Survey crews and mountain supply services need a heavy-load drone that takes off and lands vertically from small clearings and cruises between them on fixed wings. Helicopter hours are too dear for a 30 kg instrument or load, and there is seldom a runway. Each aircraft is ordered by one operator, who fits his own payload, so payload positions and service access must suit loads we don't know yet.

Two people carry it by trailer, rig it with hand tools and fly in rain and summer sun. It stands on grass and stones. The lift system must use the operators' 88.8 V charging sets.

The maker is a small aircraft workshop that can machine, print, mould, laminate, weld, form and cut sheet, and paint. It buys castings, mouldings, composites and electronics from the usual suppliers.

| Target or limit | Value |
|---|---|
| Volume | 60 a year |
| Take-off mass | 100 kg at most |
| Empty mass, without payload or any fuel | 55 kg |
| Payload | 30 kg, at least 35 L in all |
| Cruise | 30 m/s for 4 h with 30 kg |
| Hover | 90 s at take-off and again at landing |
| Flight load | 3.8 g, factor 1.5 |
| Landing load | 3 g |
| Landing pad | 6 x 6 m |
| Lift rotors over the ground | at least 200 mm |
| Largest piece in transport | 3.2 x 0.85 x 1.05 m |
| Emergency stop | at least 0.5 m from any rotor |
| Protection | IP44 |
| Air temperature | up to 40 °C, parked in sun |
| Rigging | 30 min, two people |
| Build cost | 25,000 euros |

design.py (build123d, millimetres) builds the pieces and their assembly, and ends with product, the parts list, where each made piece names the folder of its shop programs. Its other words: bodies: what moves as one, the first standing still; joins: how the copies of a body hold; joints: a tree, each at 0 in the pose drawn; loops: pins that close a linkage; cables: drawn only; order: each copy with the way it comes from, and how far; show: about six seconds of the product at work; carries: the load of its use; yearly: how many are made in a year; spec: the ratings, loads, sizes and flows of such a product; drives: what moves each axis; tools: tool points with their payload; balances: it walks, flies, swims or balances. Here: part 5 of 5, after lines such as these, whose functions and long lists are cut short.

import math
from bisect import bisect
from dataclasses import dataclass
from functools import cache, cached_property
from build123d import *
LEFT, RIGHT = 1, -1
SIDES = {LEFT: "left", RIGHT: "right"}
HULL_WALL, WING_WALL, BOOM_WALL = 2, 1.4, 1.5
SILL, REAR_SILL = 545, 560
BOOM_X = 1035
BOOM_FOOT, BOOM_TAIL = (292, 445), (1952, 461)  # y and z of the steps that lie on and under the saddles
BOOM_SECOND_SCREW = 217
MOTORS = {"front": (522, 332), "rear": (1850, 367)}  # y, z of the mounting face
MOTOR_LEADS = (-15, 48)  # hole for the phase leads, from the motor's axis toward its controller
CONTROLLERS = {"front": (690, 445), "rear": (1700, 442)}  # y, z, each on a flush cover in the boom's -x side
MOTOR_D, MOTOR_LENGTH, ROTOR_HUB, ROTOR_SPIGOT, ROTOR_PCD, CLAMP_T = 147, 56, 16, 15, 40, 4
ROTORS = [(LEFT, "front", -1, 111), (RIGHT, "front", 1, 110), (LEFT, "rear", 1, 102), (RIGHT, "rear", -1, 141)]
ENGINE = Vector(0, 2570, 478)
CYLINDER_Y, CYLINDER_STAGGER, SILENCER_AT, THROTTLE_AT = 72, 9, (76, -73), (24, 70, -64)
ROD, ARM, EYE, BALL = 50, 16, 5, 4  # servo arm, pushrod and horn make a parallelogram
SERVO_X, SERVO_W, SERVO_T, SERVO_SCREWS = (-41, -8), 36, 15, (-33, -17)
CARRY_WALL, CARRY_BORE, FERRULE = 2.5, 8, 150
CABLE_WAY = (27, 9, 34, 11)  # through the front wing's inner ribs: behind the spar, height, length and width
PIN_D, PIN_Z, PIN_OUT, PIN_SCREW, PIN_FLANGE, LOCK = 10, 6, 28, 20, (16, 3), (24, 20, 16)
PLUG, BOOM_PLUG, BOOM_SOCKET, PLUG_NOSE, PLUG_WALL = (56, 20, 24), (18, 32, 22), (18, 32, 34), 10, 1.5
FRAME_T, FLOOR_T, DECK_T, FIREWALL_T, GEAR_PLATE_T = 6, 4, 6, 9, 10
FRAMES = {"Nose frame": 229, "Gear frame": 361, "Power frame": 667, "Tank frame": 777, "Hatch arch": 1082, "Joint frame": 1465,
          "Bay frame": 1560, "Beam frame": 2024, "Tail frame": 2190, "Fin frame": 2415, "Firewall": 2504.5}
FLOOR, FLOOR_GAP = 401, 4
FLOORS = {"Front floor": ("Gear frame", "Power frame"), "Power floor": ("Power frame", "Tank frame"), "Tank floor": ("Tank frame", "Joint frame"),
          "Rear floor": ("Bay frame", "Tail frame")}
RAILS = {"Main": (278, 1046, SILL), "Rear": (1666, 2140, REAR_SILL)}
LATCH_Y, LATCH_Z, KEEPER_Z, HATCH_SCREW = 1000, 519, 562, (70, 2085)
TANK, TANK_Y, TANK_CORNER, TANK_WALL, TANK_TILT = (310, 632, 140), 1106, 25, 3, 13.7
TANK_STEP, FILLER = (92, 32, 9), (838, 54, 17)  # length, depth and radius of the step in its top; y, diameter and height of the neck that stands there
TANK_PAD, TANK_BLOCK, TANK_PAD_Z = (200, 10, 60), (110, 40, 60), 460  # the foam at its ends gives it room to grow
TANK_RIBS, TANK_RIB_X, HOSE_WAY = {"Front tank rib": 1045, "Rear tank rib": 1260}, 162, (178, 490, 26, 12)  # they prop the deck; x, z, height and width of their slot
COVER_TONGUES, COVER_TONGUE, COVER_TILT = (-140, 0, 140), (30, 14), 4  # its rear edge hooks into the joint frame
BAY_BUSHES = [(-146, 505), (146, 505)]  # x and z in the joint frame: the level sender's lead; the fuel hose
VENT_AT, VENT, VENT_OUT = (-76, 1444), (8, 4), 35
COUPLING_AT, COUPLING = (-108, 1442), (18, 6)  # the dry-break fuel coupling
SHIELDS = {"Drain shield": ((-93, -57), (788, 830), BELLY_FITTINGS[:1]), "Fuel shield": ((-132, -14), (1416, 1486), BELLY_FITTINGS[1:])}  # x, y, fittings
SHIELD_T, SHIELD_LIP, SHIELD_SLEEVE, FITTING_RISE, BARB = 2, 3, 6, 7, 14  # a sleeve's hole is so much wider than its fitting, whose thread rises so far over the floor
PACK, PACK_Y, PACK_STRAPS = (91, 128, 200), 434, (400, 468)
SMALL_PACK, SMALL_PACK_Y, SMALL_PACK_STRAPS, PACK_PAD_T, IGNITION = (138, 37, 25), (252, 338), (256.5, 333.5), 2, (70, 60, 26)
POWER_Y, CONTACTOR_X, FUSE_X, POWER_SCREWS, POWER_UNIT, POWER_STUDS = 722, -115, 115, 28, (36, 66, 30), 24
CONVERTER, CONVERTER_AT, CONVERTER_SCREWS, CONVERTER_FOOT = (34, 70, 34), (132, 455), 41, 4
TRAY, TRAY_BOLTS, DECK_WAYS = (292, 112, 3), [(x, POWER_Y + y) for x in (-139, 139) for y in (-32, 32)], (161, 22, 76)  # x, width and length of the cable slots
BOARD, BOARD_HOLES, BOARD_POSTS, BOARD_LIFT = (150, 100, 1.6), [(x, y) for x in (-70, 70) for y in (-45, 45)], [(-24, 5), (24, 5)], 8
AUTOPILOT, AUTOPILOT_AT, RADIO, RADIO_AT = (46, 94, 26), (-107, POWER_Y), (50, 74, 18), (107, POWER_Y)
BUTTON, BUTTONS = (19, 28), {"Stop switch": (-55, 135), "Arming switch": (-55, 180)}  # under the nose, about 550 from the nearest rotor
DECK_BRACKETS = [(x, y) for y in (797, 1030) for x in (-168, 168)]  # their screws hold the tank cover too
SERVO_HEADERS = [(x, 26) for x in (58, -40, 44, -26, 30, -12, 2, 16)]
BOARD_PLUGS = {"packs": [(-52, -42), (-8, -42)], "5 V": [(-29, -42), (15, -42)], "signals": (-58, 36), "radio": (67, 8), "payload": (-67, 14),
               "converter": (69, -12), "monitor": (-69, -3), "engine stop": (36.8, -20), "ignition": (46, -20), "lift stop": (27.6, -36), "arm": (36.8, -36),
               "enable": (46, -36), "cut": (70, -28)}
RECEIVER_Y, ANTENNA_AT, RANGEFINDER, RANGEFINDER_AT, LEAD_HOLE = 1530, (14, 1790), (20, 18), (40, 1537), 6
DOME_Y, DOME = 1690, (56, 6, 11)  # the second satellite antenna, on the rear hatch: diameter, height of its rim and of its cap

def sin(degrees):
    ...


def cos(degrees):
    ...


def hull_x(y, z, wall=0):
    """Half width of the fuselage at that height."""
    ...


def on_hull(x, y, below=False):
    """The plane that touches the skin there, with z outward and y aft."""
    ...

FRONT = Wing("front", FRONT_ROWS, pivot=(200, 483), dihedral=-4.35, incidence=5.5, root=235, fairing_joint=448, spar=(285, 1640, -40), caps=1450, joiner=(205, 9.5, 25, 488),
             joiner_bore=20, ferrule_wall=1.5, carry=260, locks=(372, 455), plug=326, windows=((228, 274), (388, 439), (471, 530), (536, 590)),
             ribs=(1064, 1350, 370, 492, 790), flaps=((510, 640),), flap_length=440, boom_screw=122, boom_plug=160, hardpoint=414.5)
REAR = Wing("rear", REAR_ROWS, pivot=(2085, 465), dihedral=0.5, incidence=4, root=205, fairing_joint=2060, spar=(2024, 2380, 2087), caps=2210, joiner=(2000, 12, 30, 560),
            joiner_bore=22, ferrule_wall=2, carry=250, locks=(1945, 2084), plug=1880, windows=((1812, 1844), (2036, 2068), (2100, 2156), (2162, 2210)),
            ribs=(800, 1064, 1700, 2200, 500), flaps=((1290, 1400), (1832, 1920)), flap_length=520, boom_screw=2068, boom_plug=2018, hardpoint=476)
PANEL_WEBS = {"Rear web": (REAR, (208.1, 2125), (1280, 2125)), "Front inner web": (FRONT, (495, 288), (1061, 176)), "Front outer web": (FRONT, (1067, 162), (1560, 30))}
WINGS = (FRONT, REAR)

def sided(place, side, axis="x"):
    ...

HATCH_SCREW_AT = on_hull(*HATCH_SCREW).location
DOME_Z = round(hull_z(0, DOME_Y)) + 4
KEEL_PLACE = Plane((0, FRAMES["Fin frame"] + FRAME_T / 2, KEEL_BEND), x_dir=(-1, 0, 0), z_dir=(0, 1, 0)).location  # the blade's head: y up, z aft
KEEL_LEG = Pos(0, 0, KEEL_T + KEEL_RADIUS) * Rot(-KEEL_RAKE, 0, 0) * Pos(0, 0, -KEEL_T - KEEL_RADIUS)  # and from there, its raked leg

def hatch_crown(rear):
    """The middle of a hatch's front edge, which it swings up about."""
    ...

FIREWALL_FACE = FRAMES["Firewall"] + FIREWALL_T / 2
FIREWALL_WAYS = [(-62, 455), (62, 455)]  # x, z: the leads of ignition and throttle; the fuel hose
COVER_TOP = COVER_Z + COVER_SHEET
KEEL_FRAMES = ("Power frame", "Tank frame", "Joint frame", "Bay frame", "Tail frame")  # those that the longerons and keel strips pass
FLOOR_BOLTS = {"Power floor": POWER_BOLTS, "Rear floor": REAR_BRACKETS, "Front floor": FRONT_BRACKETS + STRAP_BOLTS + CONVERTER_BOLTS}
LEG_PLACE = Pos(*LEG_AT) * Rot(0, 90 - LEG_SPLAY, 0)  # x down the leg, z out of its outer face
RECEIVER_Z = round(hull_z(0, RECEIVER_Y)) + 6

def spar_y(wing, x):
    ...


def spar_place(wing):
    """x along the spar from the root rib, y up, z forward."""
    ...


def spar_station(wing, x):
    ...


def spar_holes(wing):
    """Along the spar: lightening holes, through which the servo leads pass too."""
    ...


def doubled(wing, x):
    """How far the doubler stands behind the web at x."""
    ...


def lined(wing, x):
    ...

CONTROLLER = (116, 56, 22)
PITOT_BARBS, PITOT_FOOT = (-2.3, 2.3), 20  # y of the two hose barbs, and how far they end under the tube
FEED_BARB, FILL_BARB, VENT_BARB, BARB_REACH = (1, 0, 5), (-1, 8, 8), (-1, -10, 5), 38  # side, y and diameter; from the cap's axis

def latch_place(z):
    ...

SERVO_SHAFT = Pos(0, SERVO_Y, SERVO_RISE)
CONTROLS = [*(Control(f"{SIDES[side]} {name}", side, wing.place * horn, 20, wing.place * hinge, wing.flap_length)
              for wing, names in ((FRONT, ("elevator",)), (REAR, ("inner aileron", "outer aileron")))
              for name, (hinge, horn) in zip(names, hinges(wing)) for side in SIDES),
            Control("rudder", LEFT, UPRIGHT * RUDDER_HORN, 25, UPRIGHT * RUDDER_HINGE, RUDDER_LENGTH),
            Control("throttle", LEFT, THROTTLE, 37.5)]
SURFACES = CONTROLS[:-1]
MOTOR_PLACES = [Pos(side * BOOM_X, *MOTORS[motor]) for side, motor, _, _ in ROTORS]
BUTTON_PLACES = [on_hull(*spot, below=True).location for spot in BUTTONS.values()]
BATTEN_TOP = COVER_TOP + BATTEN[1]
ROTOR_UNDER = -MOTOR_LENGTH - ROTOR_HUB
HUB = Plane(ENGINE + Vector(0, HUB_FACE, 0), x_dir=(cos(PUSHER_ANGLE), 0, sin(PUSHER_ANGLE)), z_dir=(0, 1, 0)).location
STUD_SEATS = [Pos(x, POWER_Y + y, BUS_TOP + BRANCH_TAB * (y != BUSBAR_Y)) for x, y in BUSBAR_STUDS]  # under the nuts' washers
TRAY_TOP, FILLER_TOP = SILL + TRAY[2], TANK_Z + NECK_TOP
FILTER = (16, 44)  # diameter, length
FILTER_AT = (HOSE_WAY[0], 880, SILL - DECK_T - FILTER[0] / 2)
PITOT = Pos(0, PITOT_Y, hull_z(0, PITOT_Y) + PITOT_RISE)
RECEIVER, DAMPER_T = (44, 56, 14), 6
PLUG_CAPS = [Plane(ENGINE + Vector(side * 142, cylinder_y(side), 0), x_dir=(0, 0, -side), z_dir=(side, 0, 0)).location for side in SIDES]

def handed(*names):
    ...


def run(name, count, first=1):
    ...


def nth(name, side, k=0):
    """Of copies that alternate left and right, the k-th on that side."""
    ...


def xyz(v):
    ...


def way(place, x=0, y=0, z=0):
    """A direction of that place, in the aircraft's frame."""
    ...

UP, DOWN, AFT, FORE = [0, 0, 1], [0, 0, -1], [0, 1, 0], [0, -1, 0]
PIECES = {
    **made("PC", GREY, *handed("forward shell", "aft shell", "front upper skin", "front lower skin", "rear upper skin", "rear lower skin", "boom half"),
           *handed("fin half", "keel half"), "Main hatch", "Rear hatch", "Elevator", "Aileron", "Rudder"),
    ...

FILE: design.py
BODIES, JOINS, JOINTS, LOOPS, DRIVES = {"airframe": ["Left forward shell-1"]}, [], [], [], []


def join(kind, first, *others):
    JOINS.extend([first, other, kind] for other in others)


def put(copies, direction, travel):
    return {"put": [copies] if isinstance(copies, str) else list(copies), "from": list(direction), "travel": travel}


def group(name, first, *steps):
    return {"group": name, "steps": [{"put": [first] if isinstance(first, str) else first}, *steps]}


def hinge(name, on, moves, place, axis, travel=None):
    JOINTS.append({"name": name, "type": "hinge", "on": on, "moves": moves, "at": xyz(place), "axis": axis, **({"range": [-travel, travel]} if travel else {})})


def servo_steps(k):
    """Builds a servo aside on its tray."""
    down = way(CONTROLS[k].at(Location()), z=-1)
    return group(f"servo {k + 1}", [f"Servo-{k + 1}", f"Servo arm-{k + 1}"], put(f"Servo tray-{k + 1}", down, 30), put(run("Servo screw", 2, 2 * k + 1), down, 10))


def linkage_steps(k):
    out = way(CONTROLS[k].at(Rot(0, 90, 0)), z=1)
    return [put([f"Pushrod-{k + 1}", *run("Link ball", 2, 2 * k + 1)], out, 12), put(run("Rod screw", 2, 2 * k + 1), out, 12)]


def surface_copy(k, part=""):
    return f"Elevator{part}-{k + 1}" if k < 2 else f"Aileron{part}-{k - 1}" if k < 6 else f"Rudder{part}-1"


def surface_core(k):
    """The spar of a control surface, and its two bushes."""
    return [surface_copy(k, " spar"), *run("Hinge bush", 2, 2 * k + 1)]

def surface_steps(k, web, skin):
    """Hangs a control surface on its web for good, and fits its servo through the skin on a tray that unscrews."""
    control, blocks, pins = CONTROLS[k], run("Hinge block", 2, 2 * k + 1), run("Hinge pin", 2, 2 * k + 1)
    down, aft, out = way(control.at(Location()), z=-1), way(control.at(Location()), y=1), way(control.at(Rot(0, 90, 0)), z=1)
    back, (spar, *bushes) = [-c for c in out], surface_core(k)
    join("glue", spar, surface_copy(k), *bushes)
    join("glue", web, *blocks)
    join("glue", skin, *run("Cleat", 2, 2 * k + 1))
    join("glue", surface_copy(k), f"Horn-{k + 1}")
    for block, pin in zip(blocks, pins):
        join("glue", block, pin)
    return [group(control.name, surface_copy(k), put(spar, out, control.length + 10), put(bushes[0], back, 15), put(bushes[1], out, 15), put(f"Horn-{k + 1}", down, 10),
                  put(blocks[0], back, 10), put(blocks[1], out, 10), put(pins[0], back, 25), put(pins[1], out, 25)),
            put(f"@{control.name}", aft, 70), servo_steps(k), put(f"@servo {k + 1}", down, 40), put(run("Tray screw", 2, 2 * k + 1), down, 15), *linkage_steps(k)]


def wing_steps(wing, side):
    """Builds one wing aside: spar with its caps, rings and joiner, lower and upper skin, saddle, control surfaces."""
    w, title, place, label = WINGS.index(wing), wing.name.capitalize(), sided(wing.place, side), f"{SIDES[side]} {wing.name}"
    lower, upper, saddle = (f"{label.capitalize()} {part}-1" for part in ("lower skin", "upper skin", "saddle"))
    spar, root, web_, joiner, hardpoint = (nth(f"{title} {part}", side) for part in ("spar", "root rib", "hinge web", "joiner", "hardpoint"))
    caps, rings = ([nth(f"{title} {part}", side) for part in parts] for parts in (("lower cap", "upper cap"), ("root block", "joiner rib")))
    ribs, webs = [nth(f"{title} rib {letter}", side) for letter in "ABCDE"], [web_, *(nth(name, side) for name, (owner, *_) in PANEL_WEBS.items() if owner is wing)]
    ferrule, liners = nth(f"{title} ferrule", side), [f"{SIDES[side].capitalize()} {half} liner-1" for half in ("lower", "upper") if wing is REAR]
    doublers = [nth("Spar doubler", side)] * (wing is REAR)
    locks, washers, screws = ([nth(part, side, 2 * w + j) for j in (0, 1)] for part in ("Lock block", "Hardpoint washer", "Hardpoint screw"))
    controls = [k for k, c in enumerate(CONTROLS[:6]) if c.side == side and (k < 2) == (wing is FRONT)]
    plug, socket, up, out, fore = nth("Root plug", side, w), nth("Saddle socket", side, w), way(place, z=1), way(place, x=side), way(place, y=-1)
    ahead = way(sided(wing.place * spar_place(wing), side), z=1)
    behind, down, inboard = ([-c for c in v] for v in (ahead, up, out))
    for skin, cap in zip((lower, upper), caps):
        join("glue", skin, cap, spar, root, *webs, *(rib for rib, x in zip(ribs, wing.ribs) if not lined(wing, x)))
    for skin, liner in zip((lower, upper), liners):
        join("glue", liner, skin, *(rib for rib, x in zip(ribs, wing.ribs) if lined(wing, x)))
    join("glue", upper, lower, saddle)
    join("glue", root, joiner, plug, rings[0], *locks)
    join("glue", joiner, ferrule, *rings)
    join("glue", spar, hardpoint, *caps, *rings, *(rib for rib, x in zip(ribs, wing.ribs) if not doubled(wing, x)))
    for doubler in doublers:
        join("glue", doubler, spar, *caps, *rings, *(rib for rib, x in zip(ribs, wing.ribs) if doubled(wing, x)))
    join("glue", saddle, socket)
    if wing is FRONT:
        join("press", saddle, nth("Saddle insert", side))
    return [group(f"{label} root", root, put(locks, out, 30), put(plug, out, 45)),
            group(f"{label} spar", spar, put(caps[0], down, 20), put(caps[1], up, 20), put([hardpoint, *doublers], behind, 20), put(washers, ahead, 10), put(screws, ahead, 25),
                  put(rings, fore, 40), put(ribs, way(place, y=1), 20), put(f"@{label} root", inboard, 40), put(joiner, inboard, 600), put(ferrule, inboard, FERRULE + 10)),
            group(f"{label} wing", lower, *(put(liner, up, 20) for liner in liners[:1]), put([c for k in controls for c in run("Cleat", 2, 2 * k + 1)], up, 30),
                  put(f"@{label} spar", UP, 80), put(webs, up, 60), *(put(liner, up, 20) for liner in liners[1:]), put(upper, UP, 100), put(saddle, UP if wing is FRONT else FORE, 150),
                  put(socket, UP if wing is FRONT else DOWN, 40), *([put(nth("Saddle insert", side), UP, 20)] if wing is FRONT else []),
                  *(step for k in controls for step in surface_steps(k, web_, lower))),
            put(f"@{label} wing", out, 260), put([nth("Lock screw", side, 2 * w + j) for j in (0, 1)], up, 60)]


def stub_steps(wing, side):
    """Bonds a root fairing on, with its rib, pins, socket, sleeve and seal."""
    w, title, out = WINGS.index(wing), wing.name.capitalize(), way(sided(wing.place, side), x=side)
    rib, sleeve, socket, pins = nth(f"{title} stub rib", side), nth(f"{title} sleeve", side), nth("Root socket", side, w), [nth("Root pin", side, 2 * w + j) for j in (0, 1)]
    skins = [f"{SIDES[side].capitalize()} {wing.name} fairing {end}-1" for end in ("nose", "tail")]
    join("glue", f"{SIDES[side].capitalize()} {'forward' if wing is FRONT else 'aft'} shell-1", *skins)
    join("glue", *skins)
    join("glue", rib, *skins, sleeve, socket, *pins, nth(f"{title} root seal", side))
    join("glue", f"{title} carry block-1", sleeve)
    return [*(put(skin, out, 60) for skin in skins), group(f"{SIDES[side]} {wing.name} stub", rib, put([*pins, socket], [-c for c in out], 45)),
            put(f"@{SIDES[side]} {wing.name} stub", out, 40), put(sleeve, out, 240), put(nth(f"{title} root seal", side), out, 40)]


def boom_steps(side):
    """Builds one boom aside round its spine. It is brought in nose up, and levelled onto both connectors, where three screws hold it."""
    spine, halves, plates = nth("Spine", side), [nth(half, side) for half in handed("boom half")], [nth("Foot plate", side), nth("Tail plate", side)]
    caps, steps, late = [nth(f"{half} boom cap", side) for half in ("Upper", "Lower")], [], []
    for j in range(len(MOTORS)):
        k = 2 * j + (side == RIGHT)
        plate, cheeks, angles = f"Motor plate-{k + 1}", run("Pod cheek", 2, 2 * k + 1), run("Motor angle", 2, 2 * k + 1)
        plugs = run("Motor hole plug", 4, 4 * k + 1)
        join("press", halves[0], *plugs[2:])
        join("press", halves[1], *plugs[:2])
        join("glue", plate, spine, *halves, *cheeks)
        for half, cheek in zip(halves, cheeks):
            join("glue", half, cheek)
        steps += [put(plate, DOWN, 20), put(angles, UP, 30), put(run("Angle screw", 2, 2 * k + 1), [1, 0, 0], 20), put(run("Angle nut", 2, 2 * k + 1), [-1, 0, 0], 15),
                  put(run("Cover post", 2, 2 * k + 1), [-1, 0, 0], 15), put(run("Post screw", 2, 2 * k + 1), [1, 0, 0], 15)]
        late += [put(cheeks[0], [1, 0, 0], 60), put(cheeks[1], [-1, 0, 0], 60),
                 put([f"Motor stator-{k + 1}", f"Motor winding-{k + 1}", *run("Motor bearing", 2, 2 * k + 1), f"Motor bell-{k + 1}"], DOWN, 30),
                 put(run("Motor screw", 4, 4 * k + 1), UP, 190), put(plugs, UP, 20),
                 group(f"controller {k + 1}", f"Controller-{k + 1}", put(f"Controller cover-{k + 1}", [-1, 0, 0], 10), put(run("Cover screw", 4, 6 * k + 1), [-1, 0, 0], 15)),
                 put(f"@controller {k + 1}", [-1, 0, 0], 60), put(run("Cover screw", 2, 6 * k + 5), [-1, 0, 0], 15)]
    for half in halves:
        join("glue", half, spine, *caps, *plates)
    join("glue", *halves)
    join("glue", spine, *caps)
    for j, plate in enumerate(plates):
        join("glue", plate, spine, nth("Boom plug", side, j))
    middle = [side * BOOM_X, (FRONT.boom_plug + REAR.boom_plug) / 2, (BOOM_FOOT[1] + BOOM_TAIL[1]) / 2]
    return [group(f"{SIDES[side]} boom", spine, put(caps[0], UP, 20), put(caps[1], DOWN, 20), *steps, put(plates[0], FORE, 100), put(plates[1], AFT, 100),
                  put(nth("Boom plug", side, 0), DOWN, 30), put(nth("Boom plug", side, 1), UP, 30), put(halves[1], [-1, 0, 0], 90), put(halves[0], [1, 0, 0], 90), *late),
            {"put": [f"@{SIDES[side]} boom"], "turn": {"at": middle, "axis": [-1, 0, 0], "angle": 0.7}, "path": [[side * 100, 0, 0]]},
            put(nth("Tail washer", side), UP, 20), put([nth("Foot screw", side, 0), nth("Foot screw", side, 1), nth("Tail screw", side)], UP, 60)]


def hatch_steps(name):
    """A hatch hooks in at its front and swings down onto its seals, where two latches or two screws hold it. It is given no joint"""
    k, hatch, seals = list(RAILS).index(name), f"{name} hatch-1", [f"{name} {end} seal-1" for end in ("front", "back")]
    join("glue", hatch, *seals, f"{name} tongue-1")
    steps = [put(seals, UP, 10), put(f"{name} tongue-1", DOWN, 20), *([put("Dome base-1", UP, 20), put("Satellite dome-1", UP, 20)] if name == "Rear" else [])]
    for side in SIDES:
        rail, gasket, pin = nth(f"{name} rail", side), nth(f"{name} gasket", side), nth("Hatch pin", side, k)
        join("glue", rail, hatch, gasket, pin)
        steps += [put(rail, DOWN, 30), put(gasket, DOWN, 10), put(pin, DOWN, 20)]
    return [group(f"{name} hatch", hatch, *steps), {"put": [f"@{name} hatch"], "turn": {"at": xyz(hatch_crown(k)), "axis": [1, 0, 0], "angle": 12}, "path": [[0, 25, 0], [0, 0, 200]]}]


ROTOR_COPIES = ["Clockwise rotor-1", "Anticlockwise rotor-1", "Anticlockwise rotor-2", "Clockwise rotor-2"]
ROTOR_NAMES = [f"{SIDES[side]} {motor} rotor" for side, motor, _, _ in ROTORS]
for k, (name, place) in enumerate(zip(ROTOR_NAMES, MOTOR_PLACES)):
    BODIES[name] = [f"Motor bell-{k + 1}", ROTOR_COPIES[k], f"Rotor plate-{k + 1}", *run("Rotor screw", 4, 4 * k + 1)]
    hinge(name, "airframe", name, place * Pos(0, 0, ROTOR_UNDER + ROTOR_HUB / 2), UP)
    DRIVES.append({"joint": name, "by": [f"Motor stator-{k + 1}", f"Motor bell-{k + 1}"], "rated": 12, "peak": 22, "speed": 4000 * 6})

BODIES["pusher"] = ["Crankshaft-1", "Pusher-1", "Pusher plate-1", *run("Pusher screw", 6), *run("Drive pin", 2), "Spinner-1", "Spinner screw-1"]
hinge("pusher", "airframe", "pusher", HUB, AFT)
DRIVES.append({"joint": "pusher", "by": ["Crankcase-1", "Crankshaft-1"], "rated": 16, "peak": 20, "speed": 7500 * 6})

for k, control in enumerate(CONTROLS):
    name, axis = control.name, way(control.at(Location()), x=1)
    BODIES[f"{name} arm"] = [f"Servo arm-{k + 1}", f"Link ball-{2 * k + 1}", f"Rod screw-{2 * k + 1}"]
    BODIES[f"{name} rod"] = [f"Pushrod-{k + 1}"]
    BODIES[name] = [*([surface_copy(k), *surface_core(k), f"Horn-{k + 1}"] if control.hinge else ["Throttle shaft-1"]), f"Link ball-{2 * k + 2}", f"Rod screw-{2 * k + 2}"]
    hinge(name, "airframe", name, control.at(Location()), axis, control.travel)
    hinge(f"{name} servo", "airframe", f"{name} arm", control.at(SERVO_SHAFT), axis, control.travel)
    hinge(f"{name} link", f"{name} arm", f"{name} rod", control.at(SERVO_SHAFT * Pos(0, 0, -ARM)), axis)
    LOOPS.append({"between": [f"{name} rod", name], "at": xyz(control.at(Pos(0, 0, -ARM))), "axis": axis})
    DRIVES.append({"joint": name, "by": [f"Servo-{k + 1}", f"Servo arm-{k + 1}"], "rated": 3, "peak": 3.5, "speed": 350})

for side in SIDES:
    forward, aft, fin, keel = (f"{SIDES[side].capitalize()} {part}-1" for part in ("forward shell", "aft shell", "fin half", "keel half"))
    join("glue", forward, aft, "Nose frame-1", "Gear frame-1", "Power frame-1", "Tank frame-1", "Hatch arch-1", "Joint frame-1", "Front floor-1",
         "Tank floor-1", "Deck-1", "Pitot mast-1", "Nose strip-1", "Front keel strip-1", "Back strip-1", "Joint hoop-1", nth("Latch", side))
    join("glue", aft, "Bay frame-1", "Beam frame-1", "Tail frame-1", "Fin frame-1", "Firewall-1", "Rear floor-1", "Rear sill-1", "Receiver base-1",
         "Joint hoop-1", "Rear keel strip-1", "Tail strip-1", fin, keel)
    join("glue", "Fin frame-1", fin)
    join("glue", keel, "Keel blade-1", "Rudder web-1", "Keel shoe-1")
    join("glue", nth("Longeron", side), *(f"{name}-1" for name in KEEL_FRAMES))
    join("glue", "Main hatch-1", nth("Keeper", side))
    for rib in TANK_RIBS:
        join("glue", nth(rib, side), forward, "Deck-1")
for part in ("forward shell", "aft shell", "fin half", "keel half"):
    join("glue", *(f"{half}-1" for half in handed(part)))
for floor, ends in FLOORS.items():
    join("glue", f"{floor}-1", *(f"{end}-1" for end in ends))
for longeron in run("Tail longeron", 4):
    join("glue", longeron, "Tail frame-1", "Fin frame-1", "Firewall-1")
join("glue", "Front keel strip-1", *(f"{name}-1" for name in KEEL_FRAMES[:3]))
join("glue", "Rear keel strip-1", *(f"{name}-1" for name in KEEL_FRAMES[3:]))
join("glue", "Joint frame-1", "Joint hoop-1", "Deck-1", "Tank block-1", *run("Bay bush", 2))
join("glue", "Keel blade-1", "Fin frame-1", "Keel shoe-1", "Keel heel-1")
join("glue", "Keel heel-1", "Keel shoe-1", "Rudder web-1")
join("glue", "Gear plate-1", "Nose frame-1", "Gear frame-1", *run("Pack pad", 2))
join("glue", "Gear bridge-1", "Belly panel-1")
for side, name in SIDES.items():
    join("glue", f"{name.capitalize()} leg-1", nth("Foot pad", side))
join("glue", "Deck-1", "Nose frame-1", "Gear frame-1", "Power frame-1", "Tank frame-1", "Hatch arch-1")
join("glue", "Tank cover-1", "Cover gasket-1", *run("Cover spacer", 4), *run("Cover batten", 2), *run("Cover stringer", 2), "Cover beam-1")
join("glue", "Rear sill-1", "Bay frame-1", "Tail frame-1", "Hatch bridge-1")
join("glue", "Power floor-1", "Busbar base-1")
join("glue", "Tank frame-1", "Tank pad-1")
join("glue", "Tank floor-1", *run("Tank strap", 2), *run("Drain tube", 2))
for k, mouth in enumerate((*run("Drain tube", 2), "Right aft shell-1"), 1):
    join("glue", mouth, f"Drain mesh-{k}")
for shield, tube in zip(SHIELDS, run("Drain tube", 2)):
    join("glue", f"{shield}-1", "Right forward shell-1", "Tank floor-1", tube)
join("glue", "Pusher plate-1", *run("Drive pin", 2))
join("glue", "Front carry block-1", "Nose frame-1")
join("glue", "Beam frame-1", "Rear carry block-1", "Rear floor-1")
join("glue", "Left aft shell-1", "Antenna-1", "Rangefinder-1")
join("glue", "Dome base-1", "Rear hatch-1")
join("glue", "Pitot mast-1", "Pitot tube-1")
join("glue", "Firewall-1", *run("Firewall bush", 2), *run("Nut bar", 2))
for k in range(2):
    join("press", f"Nut bar-{k + 1}", *run("Isolator nut", 2, 2 * k + 1))
join("press", "Deck-1", *run("Deck nut", 4))
# Nuts that lie under a floor are bonded there, so that their screws come out from one side
for k, board in enumerate(name for name, spots in {**FLOOR_BOLTS, "Deck": TRAY_BOLTS}.items() for _ in spots):
    join("glue", f"{board}-1", f"Floor nut-{k + 1}")
join("glue", "Deck-1", "Fuel filter-1")
join("glue", "Board tray-1", "Radio-1")
join("glue", "Damper pad-1", "Autopilot-1", "Board tray-1")
join("glue", "Receiver base-1", "Satellite receiver-1")
join("glue", "Dome base-1", "Satellite dome-1")
join("press", "Tank-1", "Filler cap-1")
join("press", "Hatch bridge-1", *run("Hatch insert", 2))
join("press", "Busbar base-1", *run("Busbar insert", 4))
join("press", "Board tray-1", *run("Board insert", 4))
for strap, held in (*((s, ["Tank-1"]) for s in run("Tank strap", 2)), *((s, run("Lift pack", 2)) for s in run("Pack strap", 2)),
                    *((f"Small pack strap-{k}", [f"Avionics pack-{k}", "Gear plate-1"]) for k in (1, 2)), ("Ignition strap-1", ["Ignition box-1"])):
    join("tie", strap, *held)


def threaded(*copies):
    return {"put": list(copies), "in_place": "threaded"}


def each_side(name, place, travel, count=1):
    """One step a side, along z of the left copies' place."""
    return [put([nth(name, side, k) for k in range(count)], way(sided(place, side), z=1), travel) for side in SIDES]


ORDER = [
    {"put": ["Gear plate-1"]}, put("Nose frame-1", FORE, 30), put(run("Gear washer", 4), FORE, 10), put(run("Gear screw", 4), FORE, 25), put("Front carry block-1", FORE, 30),
    put("Gear frame-1", AFT, 30), put(run("Gear washer", 4, 5), AFT, 10), put(run("Gear screw", 4, 5), AFT, 25),
    group("front bay", "Front floor-1", put([*run("Payload bracket", 4, 5), "Converter-1"], UP, 30), put([*run("Floor screw", 4, 9), *run("Floor screw", 2, 17)], UP, 40),
          put(run("Floor nut", 10, 9), DOWN, 15)),
    put("@front bay", AFT, 30), put("Power frame-1", AFT, 30),
    group("busbars", "Busbar base-1", put(run("Busbar insert", 4), UP, 15), put(run("Busbar stud", 12), UP, 20), put(run("Busbar", 2), UP, 30), put(run("Busbar screw", 4), UP, 20),
          put(run("Branch fuse", 4), UP, 30), put(run("Stud washer", 12), UP, 25), put(run("Stud nut", 12), UP, 25)),
    group("power floor", "Power floor-1", put(["Contactor-1", "Main fuse-1"], UP, 30), put("@busbars", UP, 30), put(run("Floor screw", 4), UP, 20), put(run("Floor nut", 4), DOWN, 15)),
    put("@power floor", AFT, 30), put("Tank frame-1", AFT, 30), put("Tank pad-1", AFT, 20), put("Tank floor-1", AFT, 30),
    group("joint frame", "Joint frame-1", put("Tank block-1", FORE, 20), put(["Joint hoop-1", *run("Bay bush", 2)], AFT, 20)), put("@joint frame", AFT, 30),
    put(run("Longeron", 2), AFT, 850), put("Bay frame-1", AFT, 660),
    group("rear bay", "Rear floor-1", put([*run("Payload bracket", 4), "Beam frame-1"], UP, 30), put(run("Floor screw", 4, 5), UP, 40),
          put(run("Floor nut", 4, 5), DOWN, 15), put("Rear carry block-1", FORE, 30)),
    put("@rear bay", AFT, 30), put("Tail frame-1", AFT, 30), put("Rear sill-1", UP, 120), put("Hatch bridge-1", UP, 30), *each_side("Hatch insert", HATCH_SCREW_AT, 15),
    put(run("Tail longeron", 4), AFT, 20),
    group("fin frame", "Fin frame-1", put("Keel blade-1", AFT, 20), put(run("Keel washer", 4), FORE, 10), put(run("Keel screw", 4), FORE, 25), put(run("Keel nut", 4), AFT, 15)),
    put("@fin frame", AFT, 110),
    *(group(f"nut bar {k + 1}", f"Nut bar-{k + 1}", put(run("Isolator nut", 2, 2 * k + 1), FORE, 10)) for k in range(2)),
    group("firewall", "Firewall-1", put([*run("Firewall bush", 2), "Throttle bracket-1", "Ignition box-1"], AFT, 30), put("@nut bar 1", FORE, 10), put("@nut bar 2", FORE, 10),
          put("Ignition strap-1", AFT, 40),
          put([*run("Bracket screw", 2), *run("Ignition screw", 2)], AFT, 20), put(["Servo-8", "Servo arm-8"], UP, 20), put(run("Servo screw", 2, 15), DOWN, 10)),
    put("@firewall", AFT, 30), put(["Front keel strip-1", "Rear keel strip-1"], DOWN, 20),
    group("deck", "Deck-1", put([*run("Deck nut", 4), *run("Floor nut", 4, 19), "Fuel filter-1", *(copy for rib in TANK_RIBS for copy in run(rib, 2))], DOWN, 20)),
    put("@deck", UP, 200), put("Hatch arch-1", UP, 30),
    group("right forward shell", "Right forward shell-1", put(["Nose strip-1", "Back strip-1"], [1, 0, 0], 30),
          *(step for k, (name, place) in enumerate(zip(BUTTONS, BUTTON_PLACES), 1)
            for step in (put(f"{name}-1", way(place, z=1), 35), put(f"Switch nut-{k}", way(place, z=-1), 30)))),
    group("right aft shell", "Right aft shell-1", put("Tail strip-1", [1, 0, 0], 30)), put("@right forward shell", [-1, 0, 0], 300), put("@right aft shell", [-1, 0, 0], 300),
    put("Left forward shell-1", [1, 0, 0], 300), put("Left aft shell-1", [1, 0, 0], 300),
    group("keel shoe", "Keel shoe-1", put("Keel heel-1", UP, 40)), put("@keel shoe", way(KEEL_PLACE * KEEL_LEG, y=-1), 30),
    put(["Right fin half-1", "Right keel half-1"], [-1, 0, 0], 60), put("Rudder web-1", [1, 0, 0], 40),
    group("left keel", "Left keel half-1", put(run("Cleat", 2, 13), [-1, 0, 0], 30)), put("@left keel", [1, 0, 0], 60), put("Left fin half-1", [1, 0, 0], 60),
    *(step for wing in WINGS for side in SIDES for step in stub_steps(wing, side)),
    *surface_steps(6, "Rudder web-1", "Left keel half-1"),
    group("pitot", "Pitot mast-1", put("Pitot tube-1", DOWN, 30)), put("@pitot", UP, 30), put("Receiver base-1", UP, 30), put("Satellite receiver-1", UP, 20),
    put("Antenna-1", way(on_hull(*ANTENNA_AT, below=True).location, z=1), 20), put("Rangefinder-1", way(on_hull(*RANGEFINDER_AT, below=True).location, z=1), 25),
    put([f"{shield}-1" for shield in SHIELDS], DOWN, 60), put(["Vent nipple-1", "Fuel coupling-1", *run("Drain tube", 2)], DOWN, 80),
    put(run("Drain mesh", 3), DOWN, 15),
    {"put": ["Vent nut-1", "Coupling nut-1"], "path": [[0, 0, 40], [0, -500, 0], [0, 0, 300]]},
    {"put": ["Tank-1"], "turn": {"at": [0, TANK_Y + TANK[1] / 2 - TANK_CORNER, TANK_PAD_Z + TANK_BLOCK[2] / 2], "axis": [-1, 0, 0], "angle": TANK_TILT},
     "path": [xyz(Vector(0, -cos(TANK_TILT), sin(TANK_TILT)) * 430), [0, 0, 300]]},
    threaded(*run("Tank strap", 2)), put("Filler cap-1", UP, 30),
    group("board", "Board tray-1", put(run("Board insert", 4), UP, 10), put(["Distribution board-1", "Damper pad-1", "Radio-1"], UP, 20), put(run("Board screw", 4), UP, 15),
          put("Autopilot-1", UP, 20)),
    group("tank cover", "Tank cover-1", put(run("Cover spacer", 4), DOWN, 10), put("Cover gasket-1", DOWN, 10), put(run("Cover batten", 2), UP, 20),
          put(run("Cover stringer", 2), UP, 20), put("Cover beam-1", UP, 20)),
    {"put": ["@tank cover"], "turn": {"at": [0, FRAMES["Joint frame"] - FRAME_T / 2, COVER_TOP], "axis": [-1, 0, 0], "angle": COVER_TILT},
     "path": [xyz(Vector(0, -cos(COVER_TILT), sin(COVER_TILT)) * 440), [0, 0, 200]]},
    put(run("Payload bracket", 4, 9), UP, 30), put(run("Deck screw", 4), UP, 40), put("@board", UP, 30), put(run("Floor screw", 4, 19), UP, 50),
    group("gear", "Gear bridge-1", put("Belly panel-1", DOWN, 40),
          *(put(leg, way(sided(LEG_PLACE, side), x=side), 90) for side, leg in zip(SIDES, ("Left leg-1", "Right leg-1"))), *each_side("Leg screw", LEG_PLACE, 35, 4),
          put(run("Foot pad", 2), DOWN, 10)),
    put("@gear", DOWN, 100), put(run("Bridge washer", 4), UP, 10), put(run("Bridge screw", 4), UP, 30),
    put(run("Pack pad", 2), UP, 200), put(run("Avionics pack", 2), UP, 200), threaded(*run("Small pack strap", 2)),
    *(put(pack, UP, 300) for pack in run("Lift pack", 2)), put(run("Pack strap", 2), UP, 300), put(run("Floor screw", 4, 13), UP, 300),
    *hatch_steps("Main"), *hatch_steps("Rear"), *each_side("Hatch screw", HATCH_SCREW_AT, 15),
    *(put([nth("Latch", side), nth("Keeper", side)], way(sided(latch_place(LATCH_Z), side), z=1), 20) for side in SIDES),
    put(run("Engine spacer", 4), AFT, 80), *(put(run(name, 8)[1::2], AFT, 40) for name in ("Isolator washer", "Isolator")),
    put(["Crankcase-1", *run("Plug cap", 2), "Throttle shaft-1", "Crankshaft-1"], AFT, 80), *(put(run(name, 8)[::2], AFT, 12) for name in ("Isolator", "Isolator washer")),
    put(run("Engine screw", 4), AFT, 105), *linkage_steps(7), put(["Left silencer-1", "Right silencer-1"], DOWN, 30),
    put("Pusher-1", AFT, 80), put("Pusher plate-1", AFT, 50), put([*run("Pusher screw", 6), *run("Drive pin", 2)], AFT, 50),
    put("Spinner-1", AFT, 40), put("Spinner screw-1", AFT, 70),
    *(step for wing in WINGS for side in SIDES for step in wing_steps(wing, side)),
    *(step for side in SIDES for step in boom_steps(side)),
    put(ROTOR_COPIES, DOWN, 40), put(run("Rotor plate", 4), DOWN, 20), put(run("Rotor screw", 16), DOWN, 35),
]

CABLES = []
RED, BLACK, LEAD, HOSE = "red rubber", "black rubber", "dark grey rubber", "yellow rubber"
SERVO_LEAD = 4  # three cores of 0.5 mm2 in one jacket
FEEDS = ((6, RED), (6, BLACK), (3, LEAD))  # to each controller: plus, minus and the twisted signal pair


def cable(d, finish, start, *points, end):
    """A cable through the points; it leaves the first along start and meets the last along end."""
    spots = [Vector(p) for p in points]
    ways = [Vector(start), *((b - a).normalized() + (c - b).normalized() for a, b, c in zip(spots, spots[1:], spots[2:])), Vector(end)]
    CABLES.append({"d": d, "finish": finish, "through": [["airframe", xyz(p), xyz(w.normalized())] for p, w in zip(spots, ways)]})


def on_board(spot):
    return Vector(spot[0], POWER_Y + spot[1], SILL + BOARD_LIFT + BOARD[2])


def off_board(spot, x, y, high=32):
    """Up from a connector, and over toward x and y."""
    start = on_board(spot)
    toward = Vector(x - start.X, y - start.Y, 0).normalized()
    return [start, start + toward * 7 + Vector(0, 0, high - 8), start + toward * 28 + Vector(0, 0, high)]


def loom(side, k):
    """x and z of the k-th cable in the loom that lies along that edge of the tank cover."""
    return side * (142 - 6.4 * (k % 4)), BATTEN_TOP + 3.5 + 5.5 * (k // 4)


def aft_lane(side, k, side_x=0):
    """Beside the payload, through the joint frame's window and down to the side of the rear bay."""
    x, z = loom(side, k)
    return [(x, 830, z), (x, 930, z), (x, 1000, z), (x, 1300, z), (x - 14 * side, FRAMES["Joint frame"], z + 1), ((x - 14 * side + side_x) / 2, 1515, z - 14), (side_x, FRAMES["Bay frame"], z - 38)]


def tail_lane(side, k):
    """Under the rear hatch's sill, over the beam, and through the tail frame and the fin frame."""
    return [*((side * (hull_x(y, 540, HULL_WALL) - 10), y, 541 - 6 * k) for y in (1700, 1850, 2020)), (side * 78, FRAMES["Tail frame"], 490 - 6 * k),
            (side * 62, FRAMES["Fin frame"], 478 - 6 * k)]


def fore_lane(side, k):
    """From the power frame's window along the front bay's side, and through the gear frame's."""
    return [(side * 166, FRAMES["Power frame"], 462 + 8 * k), (side * 174, 570, 468 + 8 * k), (side * 158, 440, 478 + 7 * k), (side * (141 - 2 * k), FRAMES["Gear frame"] + 4, 479 + 6 * k)]


def down_slot(side, k):
    """From the tray down through a slot in the deck, and forward."""
    x = side * (DECK_WAYS[0] + 6 * (k % 3 - 1))
    y = POWER_Y - 4 - 6 * (k // 3)
    return [(0.86 * x, y + 6, 596), (x, y + 2, 566), (x, y, 535), *fore_lane(side, k)]


def on_wing(wing, side, x, y, z):
    point = wing.point(x, y, z)
    return side * point.X, point.Y, point.Z


def root_contact(wing, side, k, x):
    """Contact k of a root connector, at x from the seam."""
    return on_wing(wing, side, wing.root + x, wing.plug + (19, 9, 1, -7, -15)[k], PIN_Z + 4)


def into_socket(wing, side, k):
    return [root_contact(wing, side, k, x) for x in (-64, -PLUG[2] - 12, -PLUG[2])]


def from_plug(wing, side, k):
    """Out of a root plug and along the wing, behind the front spar or ahead of the rear joiner."""
    lanes = ([(x, spar_y(FRONT, x) + CABLE_WAY[0] + (11, 3.5, -3, -9)[k], CABLE_WAY[1]) for x in sorted(FRONT.ribs)[:3 if k < 3 else 2]] if wing is FRONT
             else [(x, y - 7 * k, 10) for x, y in ((400, 1935), (560, 1972), (800, 2010))])
    return [*(root_contact(wing, side, k, x) for x in (PLUG[2], PLUG[2] + 15)), *(on_wing(wing, side, *spot) for spot in lanes)]


def servo_end(k):
    return [CONTROLS[k].at(SERVO_SHAFT * Pos(SERVO_X[0] - x, -12, 5.5)).position for x in (22, 0)], way(CONTROLS[k].at(Rot(0, 90, 0)), z=1)


def stud(k):
    return STUD_SEATS[k].position + Vector(0, 0, 8)


# Lift rail: two 12S packs in series, 88.8 V and 100.8 when full, 190 A in hover and 480 A for seconds; 35 mm2 through the 400 A fuse with its current sensor
#   and the contactor, whose soft start charges the controllers, to the busbars; from there, each behind its own 125 A fuse, 10 mm2 pairs through root and boom
#   connectors to four 120 V 150 A controllers, and three phases to each motor. Each controller has a signal pair from the autopilot, brakes its motor and
#   reports its speed. In the booms the leads are bonded to the side wall, clear of the screws.
# Servo rail, 7.4 to 8.3 V, 4 A in cruise and 36 A with every servo stalled: while the lift rail is armed, the converter feeds it from the busbars, which takes 9%
#   of the lift packs in 4.4 h. Two 2S packs carry its peaks, and alone last 2 h. They are joined on the distribution board through a 40 A fuse and an ideal diode each.
#   Eight servos (a three-core lead each, with the autopilot's signal), the radio, the ignition and the payload's plug each have a fuse of their own.
#   The monitor lead gives the autopilot the voltages of both packs, the converter and the rail, and says which pack feeds, so that it warns and turns home.
# 5 V, 0.9 A: either pack, ahead of its fuse, or the rail feeds two 2 A regulators, and each of those one input of the autopilot, which feeds receiver, rangefinder and sensors.
# Stop circuit: the red button under the nose has two poles, each with its own fuse, lead and latching plug. One feeds the ignition, 1 A, from the rail. The other
#   feeds the contactor's enable input, 16 mA, from the regulators' supply and through the arming button. So a short in the ignition leaves the rotors live, the
#   engine is started with the rotors dead, and the red button cuts all five motors. The autopilot cuts either only by raising a line; its reset stops nothing.
#   The timing sensor goes to the ignition box, the dome to the receiver, the tank's level sender and the pitot's two hoses to the autopilot.
# Fuel: in and out by the coupling in the belly, with the overflow through the vent's standpipe; from the bung's pickup through the filter, and then in one hose
#   to the carburettor's pump, 5.5 L/h. The looms over the tank cover have the slack to hang over the sills while it is off.
# A pair or bundle is drawn as one cable. Lugs, boots over studs and screw heads, plugs on leads, service loops behind covers, braid where leads cross
#   metal, hose clamps, ties and the sealant in the bushes and round the legs and motor leads are left out
PACK_FRONT, PACK_BACK, STUD_TOP = PACK_Y - PACK[1] / 2, PACK_Y + PACK[1] / 2, FLOOR + POWER_UNIT[2] + 10
cable(9, RED, FORE, (32, PACK_FRONT, 575), (0, PACK_FRONT - 34, 575), (-32, PACK_FRONT, 575), end=AFT)
cable(9, RED, (1, 0, 0), (PACK[0], PACK_BACK - 10, 520), (150, 545, 516), (148, 640, 506), (128, 684, 488), (FUSE_X, POWER_Y - POWER_STUDS, STUD_TOP), end=DOWN)
cable(9, RED, UP, (FUSE_X, POWER_Y + POWER_STUDS, STUD_TOP), (78, 764, 516), (-78, 764, 516), (CONTACTOR_X, POWER_Y + POWER_STUDS, STUD_TOP), end=DOWN)
cable(9, RED, UP, (CONTACTOR_X, POWER_Y - POWER_STUDS, STUD_TOP), (-76, 688, 476), stud(0), end=DOWN)
cable(9, BLACK, (-1, 0, 0), (-PACK[0], PACK_BACK - 10, 520), (-150, 545, 516), (-148, 640, 508), (-120, 705, 508), (-60, 748, 488), stud(4), end=DOWN)

PILOT_FRONT, PILOT_BACK, PILOT_Z = AUTOPILOT_AT[1] - AUTOPILOT[1] / 2, AUTOPILOT_AT[1] + AUTOPILOT[1] / 2, TRAY_TOP + DAMPER_T + AUTOPILOT[2] / 2
PILOT_X, PILOT_TOP = AUTOPILOT_AT[0], PILOT_Z + AUTOPILOT[2] / 2


def pilot_aft(k, side, place):
    """From socket k in the autopilot's back to its place in a loom."""
    start, (x, z) = PILOT_X + 18 - 5 * k, loom(side, place)
    return [(start, PILOT_BACK, PILOT_Z), (start + 0.2 * (x - start), 796 - k, z), (x - 0.15 * (x - start), 815 - k, z)]

for side in SIDES:
    boom, out = side * BOOM_X, {wing: way(sided(wing.place, side), x=side) for wing in WINGS}
    outer, inner = ((3, 2), (0, 1))[side == RIGHT]  # the studs of this side's front and rear feed
    for k, (d, finish) in enumerate(FEEDS):
        lane = side * (104 + 7 * k)
        if k < 2:
            y = POWER_Y + 8 + 24 * k
            cable(d, finish, UP, stud(8 - 4 * k + outer), (side * 62, y, 458 + 10 * k), (side * 140, y - 8 - 12 * k, 460 + 10 * k), *fore_lane(side, k),
                  *into_socket(FRONT, side, k), end=out[FRONT])
            cable(d, finish, UP, stud(8 - 4 * k + inner), (side * 40, y - 2, 486 + 12 * k), (side * 132, POWER_Y + 8 + 9 * k, 496), (side * DECK_WAYS[0], POWER_Y + 8 + 9 * k, 540),
                  (side * (152 - 3 * k), 752 + 6 * k, 566 + 5 * k), (loom(side, k)[0], 785, 566), *aft_lane(side, k, lane), (0.98 * lane, 1830 - 10 * k, 495), *into_socket(REAR, side, k), end=out[REAR])
        else:
            cable(d, finish, UP, (PILOT_X + 10 * side, POWER_Y - 12, PILOT_TOP), *([(-70, POWER_Y - 8, 606), (70, POWER_Y - 2, 604)] if side == LEFT else []), *down_slot(side, k),
                  *into_socket(FRONT, side, k), end=out[FRONT])
            cable(d, finish, AFT, *pilot_aft(0 if side == LEFT else 7, side, k), *aft_lane(side, k, lane)[1:], (0.98 * lane, 1810, 495), *into_socket(REAR, side, k), end=out[REAR])

        pin = (9, 0, -8)[k]  # along a boom connector
        for wing, z in ((FRONT, BOOM_FOOT[1] - BOOM_SOCKET[2] + 4), (REAR, BOOM_TAIL[1] + BOOM_SOCKET[2] - 5)):
            y = wing.boom_plug + pin - 4 * (wing is FRONT) + 2 * (wing is REAR)
            cable(d, finish, out[wing], *from_plug(wing, side, k), (side * (BOOM_X - 70), y + 6 * (1 if wing is FRONT else -1), z + (5 if wing is FRONT else -3)),
                  (side * (BOOM_X - BOOM_SOCKET[0] / 2), y, z), end=(side, 0, 0))

        (front_y, front_z), (rear_y, rear_z) = CONTROLLERS.values()
        x, wall, z = boom + MOTOR_LEADS[0], boom - 25, 9 + 7 * k
        cable(d, finish, (-1, 3, 0), (boom + (-5.5, 1, 6)[k], FRONT.boom_plug + BOOM_PLUG[1] / 2, 461), (boom + (-24, -17.5, -12)[k], BOOM_SECOND_SCREW, 458),
              *((boom + (-24, -17.5, -12)[k], y, 458) for y in (235, 320)), *((wall, y, front_z + z) for y in (440, 460, 535, 555)), (x, front_y - CONTROLLER[0] / 2, front_z + z), end=AFT)
        cable(d, finish, FORE, (boom + (-5.5, 1, 6)[k], REAR.boom_plug - BOOM_PLUG[1] / 2, 444), (boom + (-22, -16, -11)[k], 1950, 445), (boom + (-24.5, -20, -17)[k], 1912, 447),
              *((wall, y, rear_z + z) for y in (1876, 1860, 1836, 1820)), (x, rear_y + CONTROLLER[0] / 2, rear_z + z), end=FORE)
        for (y, z), (y0, z0) in zip(MOTORS.values(), CONTROLLERS.values()):
            toward = math.copysign(1, y0 - y)
            cable(5, BLACK, (0, -toward, 0), (x, y0 - toward * CONTROLLER[0] / 2, z0 - 23 + 7 * k), (x, y + toward * (MOTOR_LEADS[1] + 7 - 7 * k), z), end=DOWN)

    k = side == RIGHT
    cable(SERVO_LEAD, LEAD, UP, *off_board(SERVO_HEADERS[k], side * 160, POWER_Y, 40), *down_slot(side, 3), *into_socket(FRONT, side, 3), end=out[FRONT])
    points, along = servo_end(k)
    cable(SERVO_LEAD, LEAD, out[FRONT], *from_plug(FRONT, side, 3), on_wing(FRONT, side, 520, 244, 13), *points, end=along)
    for j in (3, 4):
        k, lane = 2 * j - 4 + (side == RIGHT), side * (108 + 5 * j)
        cable(SERVO_LEAD, LEAD, UP, *off_board(SERVO_HEADERS[k], lane, 860), *aft_lane(side, j, lane)[1:], (0.97 * lane, 1830 - 10 * j, 495), *into_socket(REAR, side, j), end=out[REAR])
        station, height, _ = min(spar_holes(REAR), key=lambda hole: abs(hole[0] - spar_station(REAR, REAR.flaps[j - 3][1] - 115)))
        hole = (spar_place(REAR) * Pos(station, height, 0)).position
        points, along = servo_end(k)
        cable(SERVO_LEAD, LEAD, out[REAR], *from_plug(REAR, side, j), on_wing(REAR, side, BOOM_X, 2010 - 5 * j, 4),
              *(on_wing(REAR, side, x, spar_y(REAR, x) - 5 * j - 2, hole.Z) for x in (1180, hole.X - 55)), *(on_wing(REAR, side, *hole + Vector(16, 9, 0) * s) for s in (-1, 0, 1)), *points, end=along)

    cable(5, LEAD, (side, 0, 0), (side * IGNITION[0] / 2, FIREWALL_FACE + 14, ENGINE.Z + 19), (side * 60, 2545, 493), (side * 90, 2577, 484), (side * 138, 2583, 480),
          (PLUG_CAPS[side == RIGHT] * Pos(0, -28, 14)).position, end=AFT)
    k = side == RIGHT
    cable(7, RED, UP, *off_board(BOARD_PLUGS["packs"][not k], side * 160, 690), (side * 118, 660, 586), (side * 150, 610, 548), (side * 152, 540, 527), (side * 130, 430, 520),
          (side * 112, FRAMES["Gear frame"], 506), (side * (108 - 10 * k), SMALL_PACK_Y[k] + 26 - 27 * k, 478 + 10 * k), (side * SMALL_PACK[0] / 2, SMALL_PACK_Y[k] - 10, 469), end=(-side, 0, 0))

for k, (place, plug) in enumerate(((BUTTON_PLACES[0] * Pos(-3, 0, 0), "engine stop"), (BUTTON_PLACES[0] * Pos(3, 0, 0), "lift stop"), (BUTTON_PLACES[1], "arm"))):
    cable(3, RED, UP, *off_board(BOARD_PLUGS[plug], -160, POWER_Y, 46), *down_slot(RIGHT, 4 + k), (-112, 300, 470 + 5 * k), (-92, FRAMES["Nose frame"], 417 + 5 * k),
          (place * Pos(0, 8, -BUTTON[1] - 18)).position, (place * Pos(0, 0, -BUTTON[1])).position, end=way(place, z=1))

RUDDER_SERVO_END = [CONTROLS[6].at(SERVO_SHAFT * Pos(SERVO_X[1] + x, -15, 5)).position for x in (40, 0)]
cable(SERVO_LEAD, LEAD, UP, *off_board(SERVO_HEADERS[6], -90, 860), *aft_lane(RIGHT, 5, -126)[1:], *tail_lane(RIGHT, 2), (-30, 2446, 440), (-2, 2434, 405), (0, 2433, 385), *RUDDER_SERVO_END,
      end=way(CONTROLS[6].horn, x=-1))
(WAY_X, WAY_Z), _ = FIREWALL_WAYS
cable(SERVO_LEAD, LEAD, UP, *off_board(SERVO_HEADERS[7], -85, 860), *aft_lane(RIGHT, 6, -131)[1:], *tail_lane(RIGHT, 1), (WAY_X, 2495, WAY_Z - 2), (WAY_X, 2515, WAY_Z - 3),
      (-30, 2550, 446), CONTROLS[7].at(SERVO_SHAFT * Pos(-30, -SERVO_W / 2, 0)).position, end=AFT)
cable(3, LEAD, UP, *off_board(BOARD_PLUGS["ignition"], -80, 860, 46), (-20, 780, 590), *aft_lane(RIGHT, 7, -135)[1:], *tail_lane(RIGHT, 0), (WAY_X, 2495, WAY_Z + 3), (WAY_X, 2512, WAY_Z + 3),
      (-IGNITION[0] / 2, FIREWALL_FACE + 18, WAY_Z + 4), end=(1, 0, 0))
cable(3, LEAD, UP, (0, FIREWALL_FACE + 14, ENGINE.Z + IGNITION[1] / 2), (0, 2545, 530), (0, 2600, 532), (0, 2680, 528), ENGINE + Vector(0, 138, 31), end=(0, 1, -2))


def barb(side, y, _):
    return Vector(side * BARB_REACH, FILLER[0] + y, FILLER_TOP + 5.5)


def beside_tank(side, rise):
    """Through the slots in the tank ribs."""
    return [(side * HOSE_WAY[0], y, HOSE_WAY[1] + rise) for y in TANK_RIBS.values()]


def through_bush(x, z):
    return [(x, FRAMES["Joint frame"] + y, z) for y in (-10, 10)]


cable(6, HOSE, (1, 0, 0), barb(*FEED_BARB), (135, FILLER[0], 530), FILTER_AT, end=AFT)
cable(6, HOSE, AFT, Vector(FILTER_AT) + Vector(0, FILTER[1], 0), *beside_tank(LEFT, 0), (170, 1390, 500), *through_bush(*BAY_BUSHES[1]), (136, FRAMES["Bay frame"], 515), *tail_lane(LEFT, 0),
      (-WAY_X, 2495, WAY_Z), (-WAY_X, 2515, WAY_Z), (40, 2540, 450), (10, 2562, 438), (3, 2590, 438), ENGINE + Vector(2.5, THROTTLE_AT[1] - 18, -40), end=AFT)
cable(6, HOSE, (-1, 0, 0), barb(*VENT_BARB), (-145, FILLER[0] - 10, 529), (-188, 872, 522), (-188, 950, 508), *beside_tank(RIGHT, 4), (-174, 1385, 490), (-135, 1440, 486),
      (-88, VENT_AT[1], 466), (*VENT_AT, FLOOR + FITTING_RISE + BARB), end=DOWN)
cable(10, HOSE, (-1, 0, 0), barb(*FILL_BARB), (-130, FILLER[0] + 8, 528), (-174, 888, 512), (-176, 960, 492), *beside_tank(RIGHT, -6), (-172, 1385, 476), (-145, 1436, 466),
      (*COUPLING_AT, FLOOR + FITTING_RISE + BARB), end=DOWN)
cable(3, LEAD, AFT, *pilot_aft(4, RIGHT, 8), *aft_lane(RIGHT, 8)[1:5], (-130, 1500, 556), (-142, 1500, 520), *through_bush(*BAY_BUSHES[0])[::-1], (-170, 1390, 503),
      *beside_tank(RIGHT, 10)[::-1], (-182, 950, 516), (-178, 850, 531), (-140, FILLER[0] - 24, 532), (-50, FILLER[0] - 22, 533), (-17, FILLER[0] - 18, FILLER_TOP + 5.5), end=(1, 0.5, 0))

CONVERTER_BACK = Vector(CONVERTER_AT[0], CONVERTER_AT[1] + CONVERTER[1] / 2, FLOOR + 14)
for k, (finish, bus) in enumerate(((RED, stud(3)), (BLACK, stud(7)))):
    cable(3, finish, UP, bus, (58, 705 + 10 * k, 474 + 6 * k), (70 + 6 * k, FRAMES["Power frame"], 466), (140 + 4 * k, 620, 446), (150 + 4 * k, 550, 432), CONVERTER_BACK + Vector(9 + 4 * k, 0, 0), end=FORE)
cable(6, RED, UP, *off_board(BOARD_PLUGS["converter"], 160, POWER_Y, 40), *down_slot(LEFT, 4)[:-2], (150, 535, 455), CONVERTER_BACK + Vector(-10, 0, 0), end=FORE)

for plug, y, d, high in ((BOARD_PLUGS["5 V"][0], -40, 3, 40), (BOARD_PLUGS["5 V"][1], -34, 3, 48), (BOARD_PLUGS["cut"], -26, 3, 56), (BOARD_PLUGS["signals"], 36, 5, 44),
                         (BOARD_PLUGS["monitor"], 2, 4, 44)):
    cable(d, LEAD, UP, *off_board(plug, PILOT_X, POWER_Y + y, high), (PILOT_X, POWER_Y + y, PILOT_TOP), end=DOWN)
cable(3, LEAD, UP, on_board(BOARD_PLUGS["radio"]), on_board(BOARD_PLUGS["radio"]) + Vector(14, 0, 30), (RADIO_AT[0] - 12, POWER_Y + 8, TRAY_TOP + RADIO[2]), end=DOWN)
cable(3, LEAD, UP, (PILOT_X + 14, POWER_Y + 12, PILOT_TOP), (-65, POWER_Y + 14, 608), (75, POWER_Y + 18, 600), (RADIO_AT[0], POWER_Y + 20, TRAY_TOP + RADIO[2]), end=DOWN)
for side, first in ((RIGHT, off_board(BOARD_PLUGS["enable"], -160, 690, 52)), (LEFT, [(PILOT_X + 14, POWER_Y - 20, PILOT_TOP), (-65, POWER_Y - 22, 614), (70, POWER_Y - 26, 606)])):
    x = side * DECK_WAYS[0]
    cable(3, LEAD, UP, *first, (0.86 * x, 694, 598), (x, 694, 566), (0.96 * x, 698, 520), (0.94 * x, 704, 440), (side * (FUSE_X + POWER_UNIT[0] / 2), 706, FLOOR + 20), end=(-side, 0, 0))
for shift, finish in ((1.05, RED), (-1.05, BLACK)):  # the receiver's 5 V and its return, each twisted with one data line
    cable(2, finish, AFT, *((x, y, z + shift) for x, y, z in (*pilot_aft(3, LEFT, 5), *aft_lane(LEFT, 5)[1:5], (70, 1510, 600))),
          (1, RECEIVER_Y - shift, RECEIVER_Z - 25), (1, RECEIVER_Y - shift, RECEIVER_Z), end=UP)
cable(2, BLACK, DOWN, (0, DOME_Y, DOME_Z), (0, DOME_Y - 6, DOME_Z - 30), (-10, 1625, 600), (-6, FRAMES["Bay frame"], 622), (-1.6, RECEIVER_Y, RECEIVER_Z - 25), (-1.6, RECEIVER_Y, RECEIVER_Z), end=UP)
cable(3, LEAD, AFT, *pilot_aft(2, LEFT, 6), *aft_lane(LEFT, 6)[1:5], (80, 1510, 530), (36, 1535, 430), on_hull(*RANGEFINDER_AT, below=True).offset(2 - RANGEFINDER[1]).origin, end=DOWN)
cable(3, BLACK, AFT, (RADIO_AT[0], RADIO_AT[1] + RADIO[1] / 2, TRAY_TOP + 12), (RADIO_AT[0] + 3, 784, 566), *aft_lane(LEFT, 7)[:5], (85, 1505, 520),
      (55, FRAMES["Bay frame"], 440), (24, 1640, 408), (18, 1730, 386), (ANTENNA_AT[0], ANTENNA_AT[1] - 14, 380), on_hull(*ANTENNA_AT, below=True).offset(-10).origin, end=DOWN)
for k, barb in enumerate(PITOT_BARBS):
    foot = PITOT.position + Vector(0, barb, -PITOT_FOOT)
    cable(3.5, "clear", DOWN, foot, foot + Vector(-12, 6, -16 + 4 * k), (-40, 110 + 8 * k, 522), (-76 + 4 * k, 190, 550), (-104 + 4 * k, 240, 550),
          *((26 + 4 * k - hull_x(y, SILL), y, SILL + 3) for y in range(280, 561, 70)), (-150, 615 - 4 * k, 556), (PILOT_X - 8 + 5 * k, PILOT_FRONT, PILOT_Z), end=AFT)


def turned(turns):
    return {name: sense * 360 * turns for name, (_, _, sense, _) in zip(ROTOR_NAMES, ROTORS)}


def deflected(pitch, roll, yaw):
    return {c.name: yaw if c.name == "rudder" else pitch if "elevator" in c.name else c.side * roll for c in SURFACES}


product = {
    "name": "Tandem-wing hybrid VTOL drone, 5.1 m span",
    "yearly": 60,
    "pieces": PIECES,
    "bodies": BODIES,
    "joins": JOINS,
    "joints": JOINTS,
    "loops": LOOPS,
    "drives": DRIVES,
    "tools": [{"on": "Tank cover-1", "at": [0, sum(y for _, y in DECK_BRACKETS) / 4, COVER_TOP], "payload_kg": 30}],
    # A full tank, and the worst case of payload: all 30 kg on the deck's brackets
    "carries": [{"on": ["Tank floor-1"], "newtons": 180}, {"on": run("Payload bracket", 4, 9), "newtons": 300}],
    "balances": True,
    "cables": CABLES,
    "order": ORDER,
    "show": [{"move": deflected(20, 20, 25), "seconds": 0.6},
             {"move": deflected(-20, -20, -25), "seconds": 0.8},
             {"move": {**deflected(0, 0, 0), **turned(1), "throttle": -35, "pusher": 360}, "seconds": 0.8},
             {"move": {**turned(5), "pusher": 2 * 360}, "seconds": 1.6, "steady": True},
             {"move": {**turned(8), "throttle": 37, "pusher": 6 * 360, **deflected(8, 0, 0)}, "seconds": 1.2, "steady": True},
             {"move": {"pusher": 11 * 360, "throttle": 15, **deflected(0, 12, 8)}, "seconds": 1.2, "steady": True}],
    "spec": {"size": [5100, 2905, 930], "grams": 55000, "volts": 88.8, "ip": 44},
}
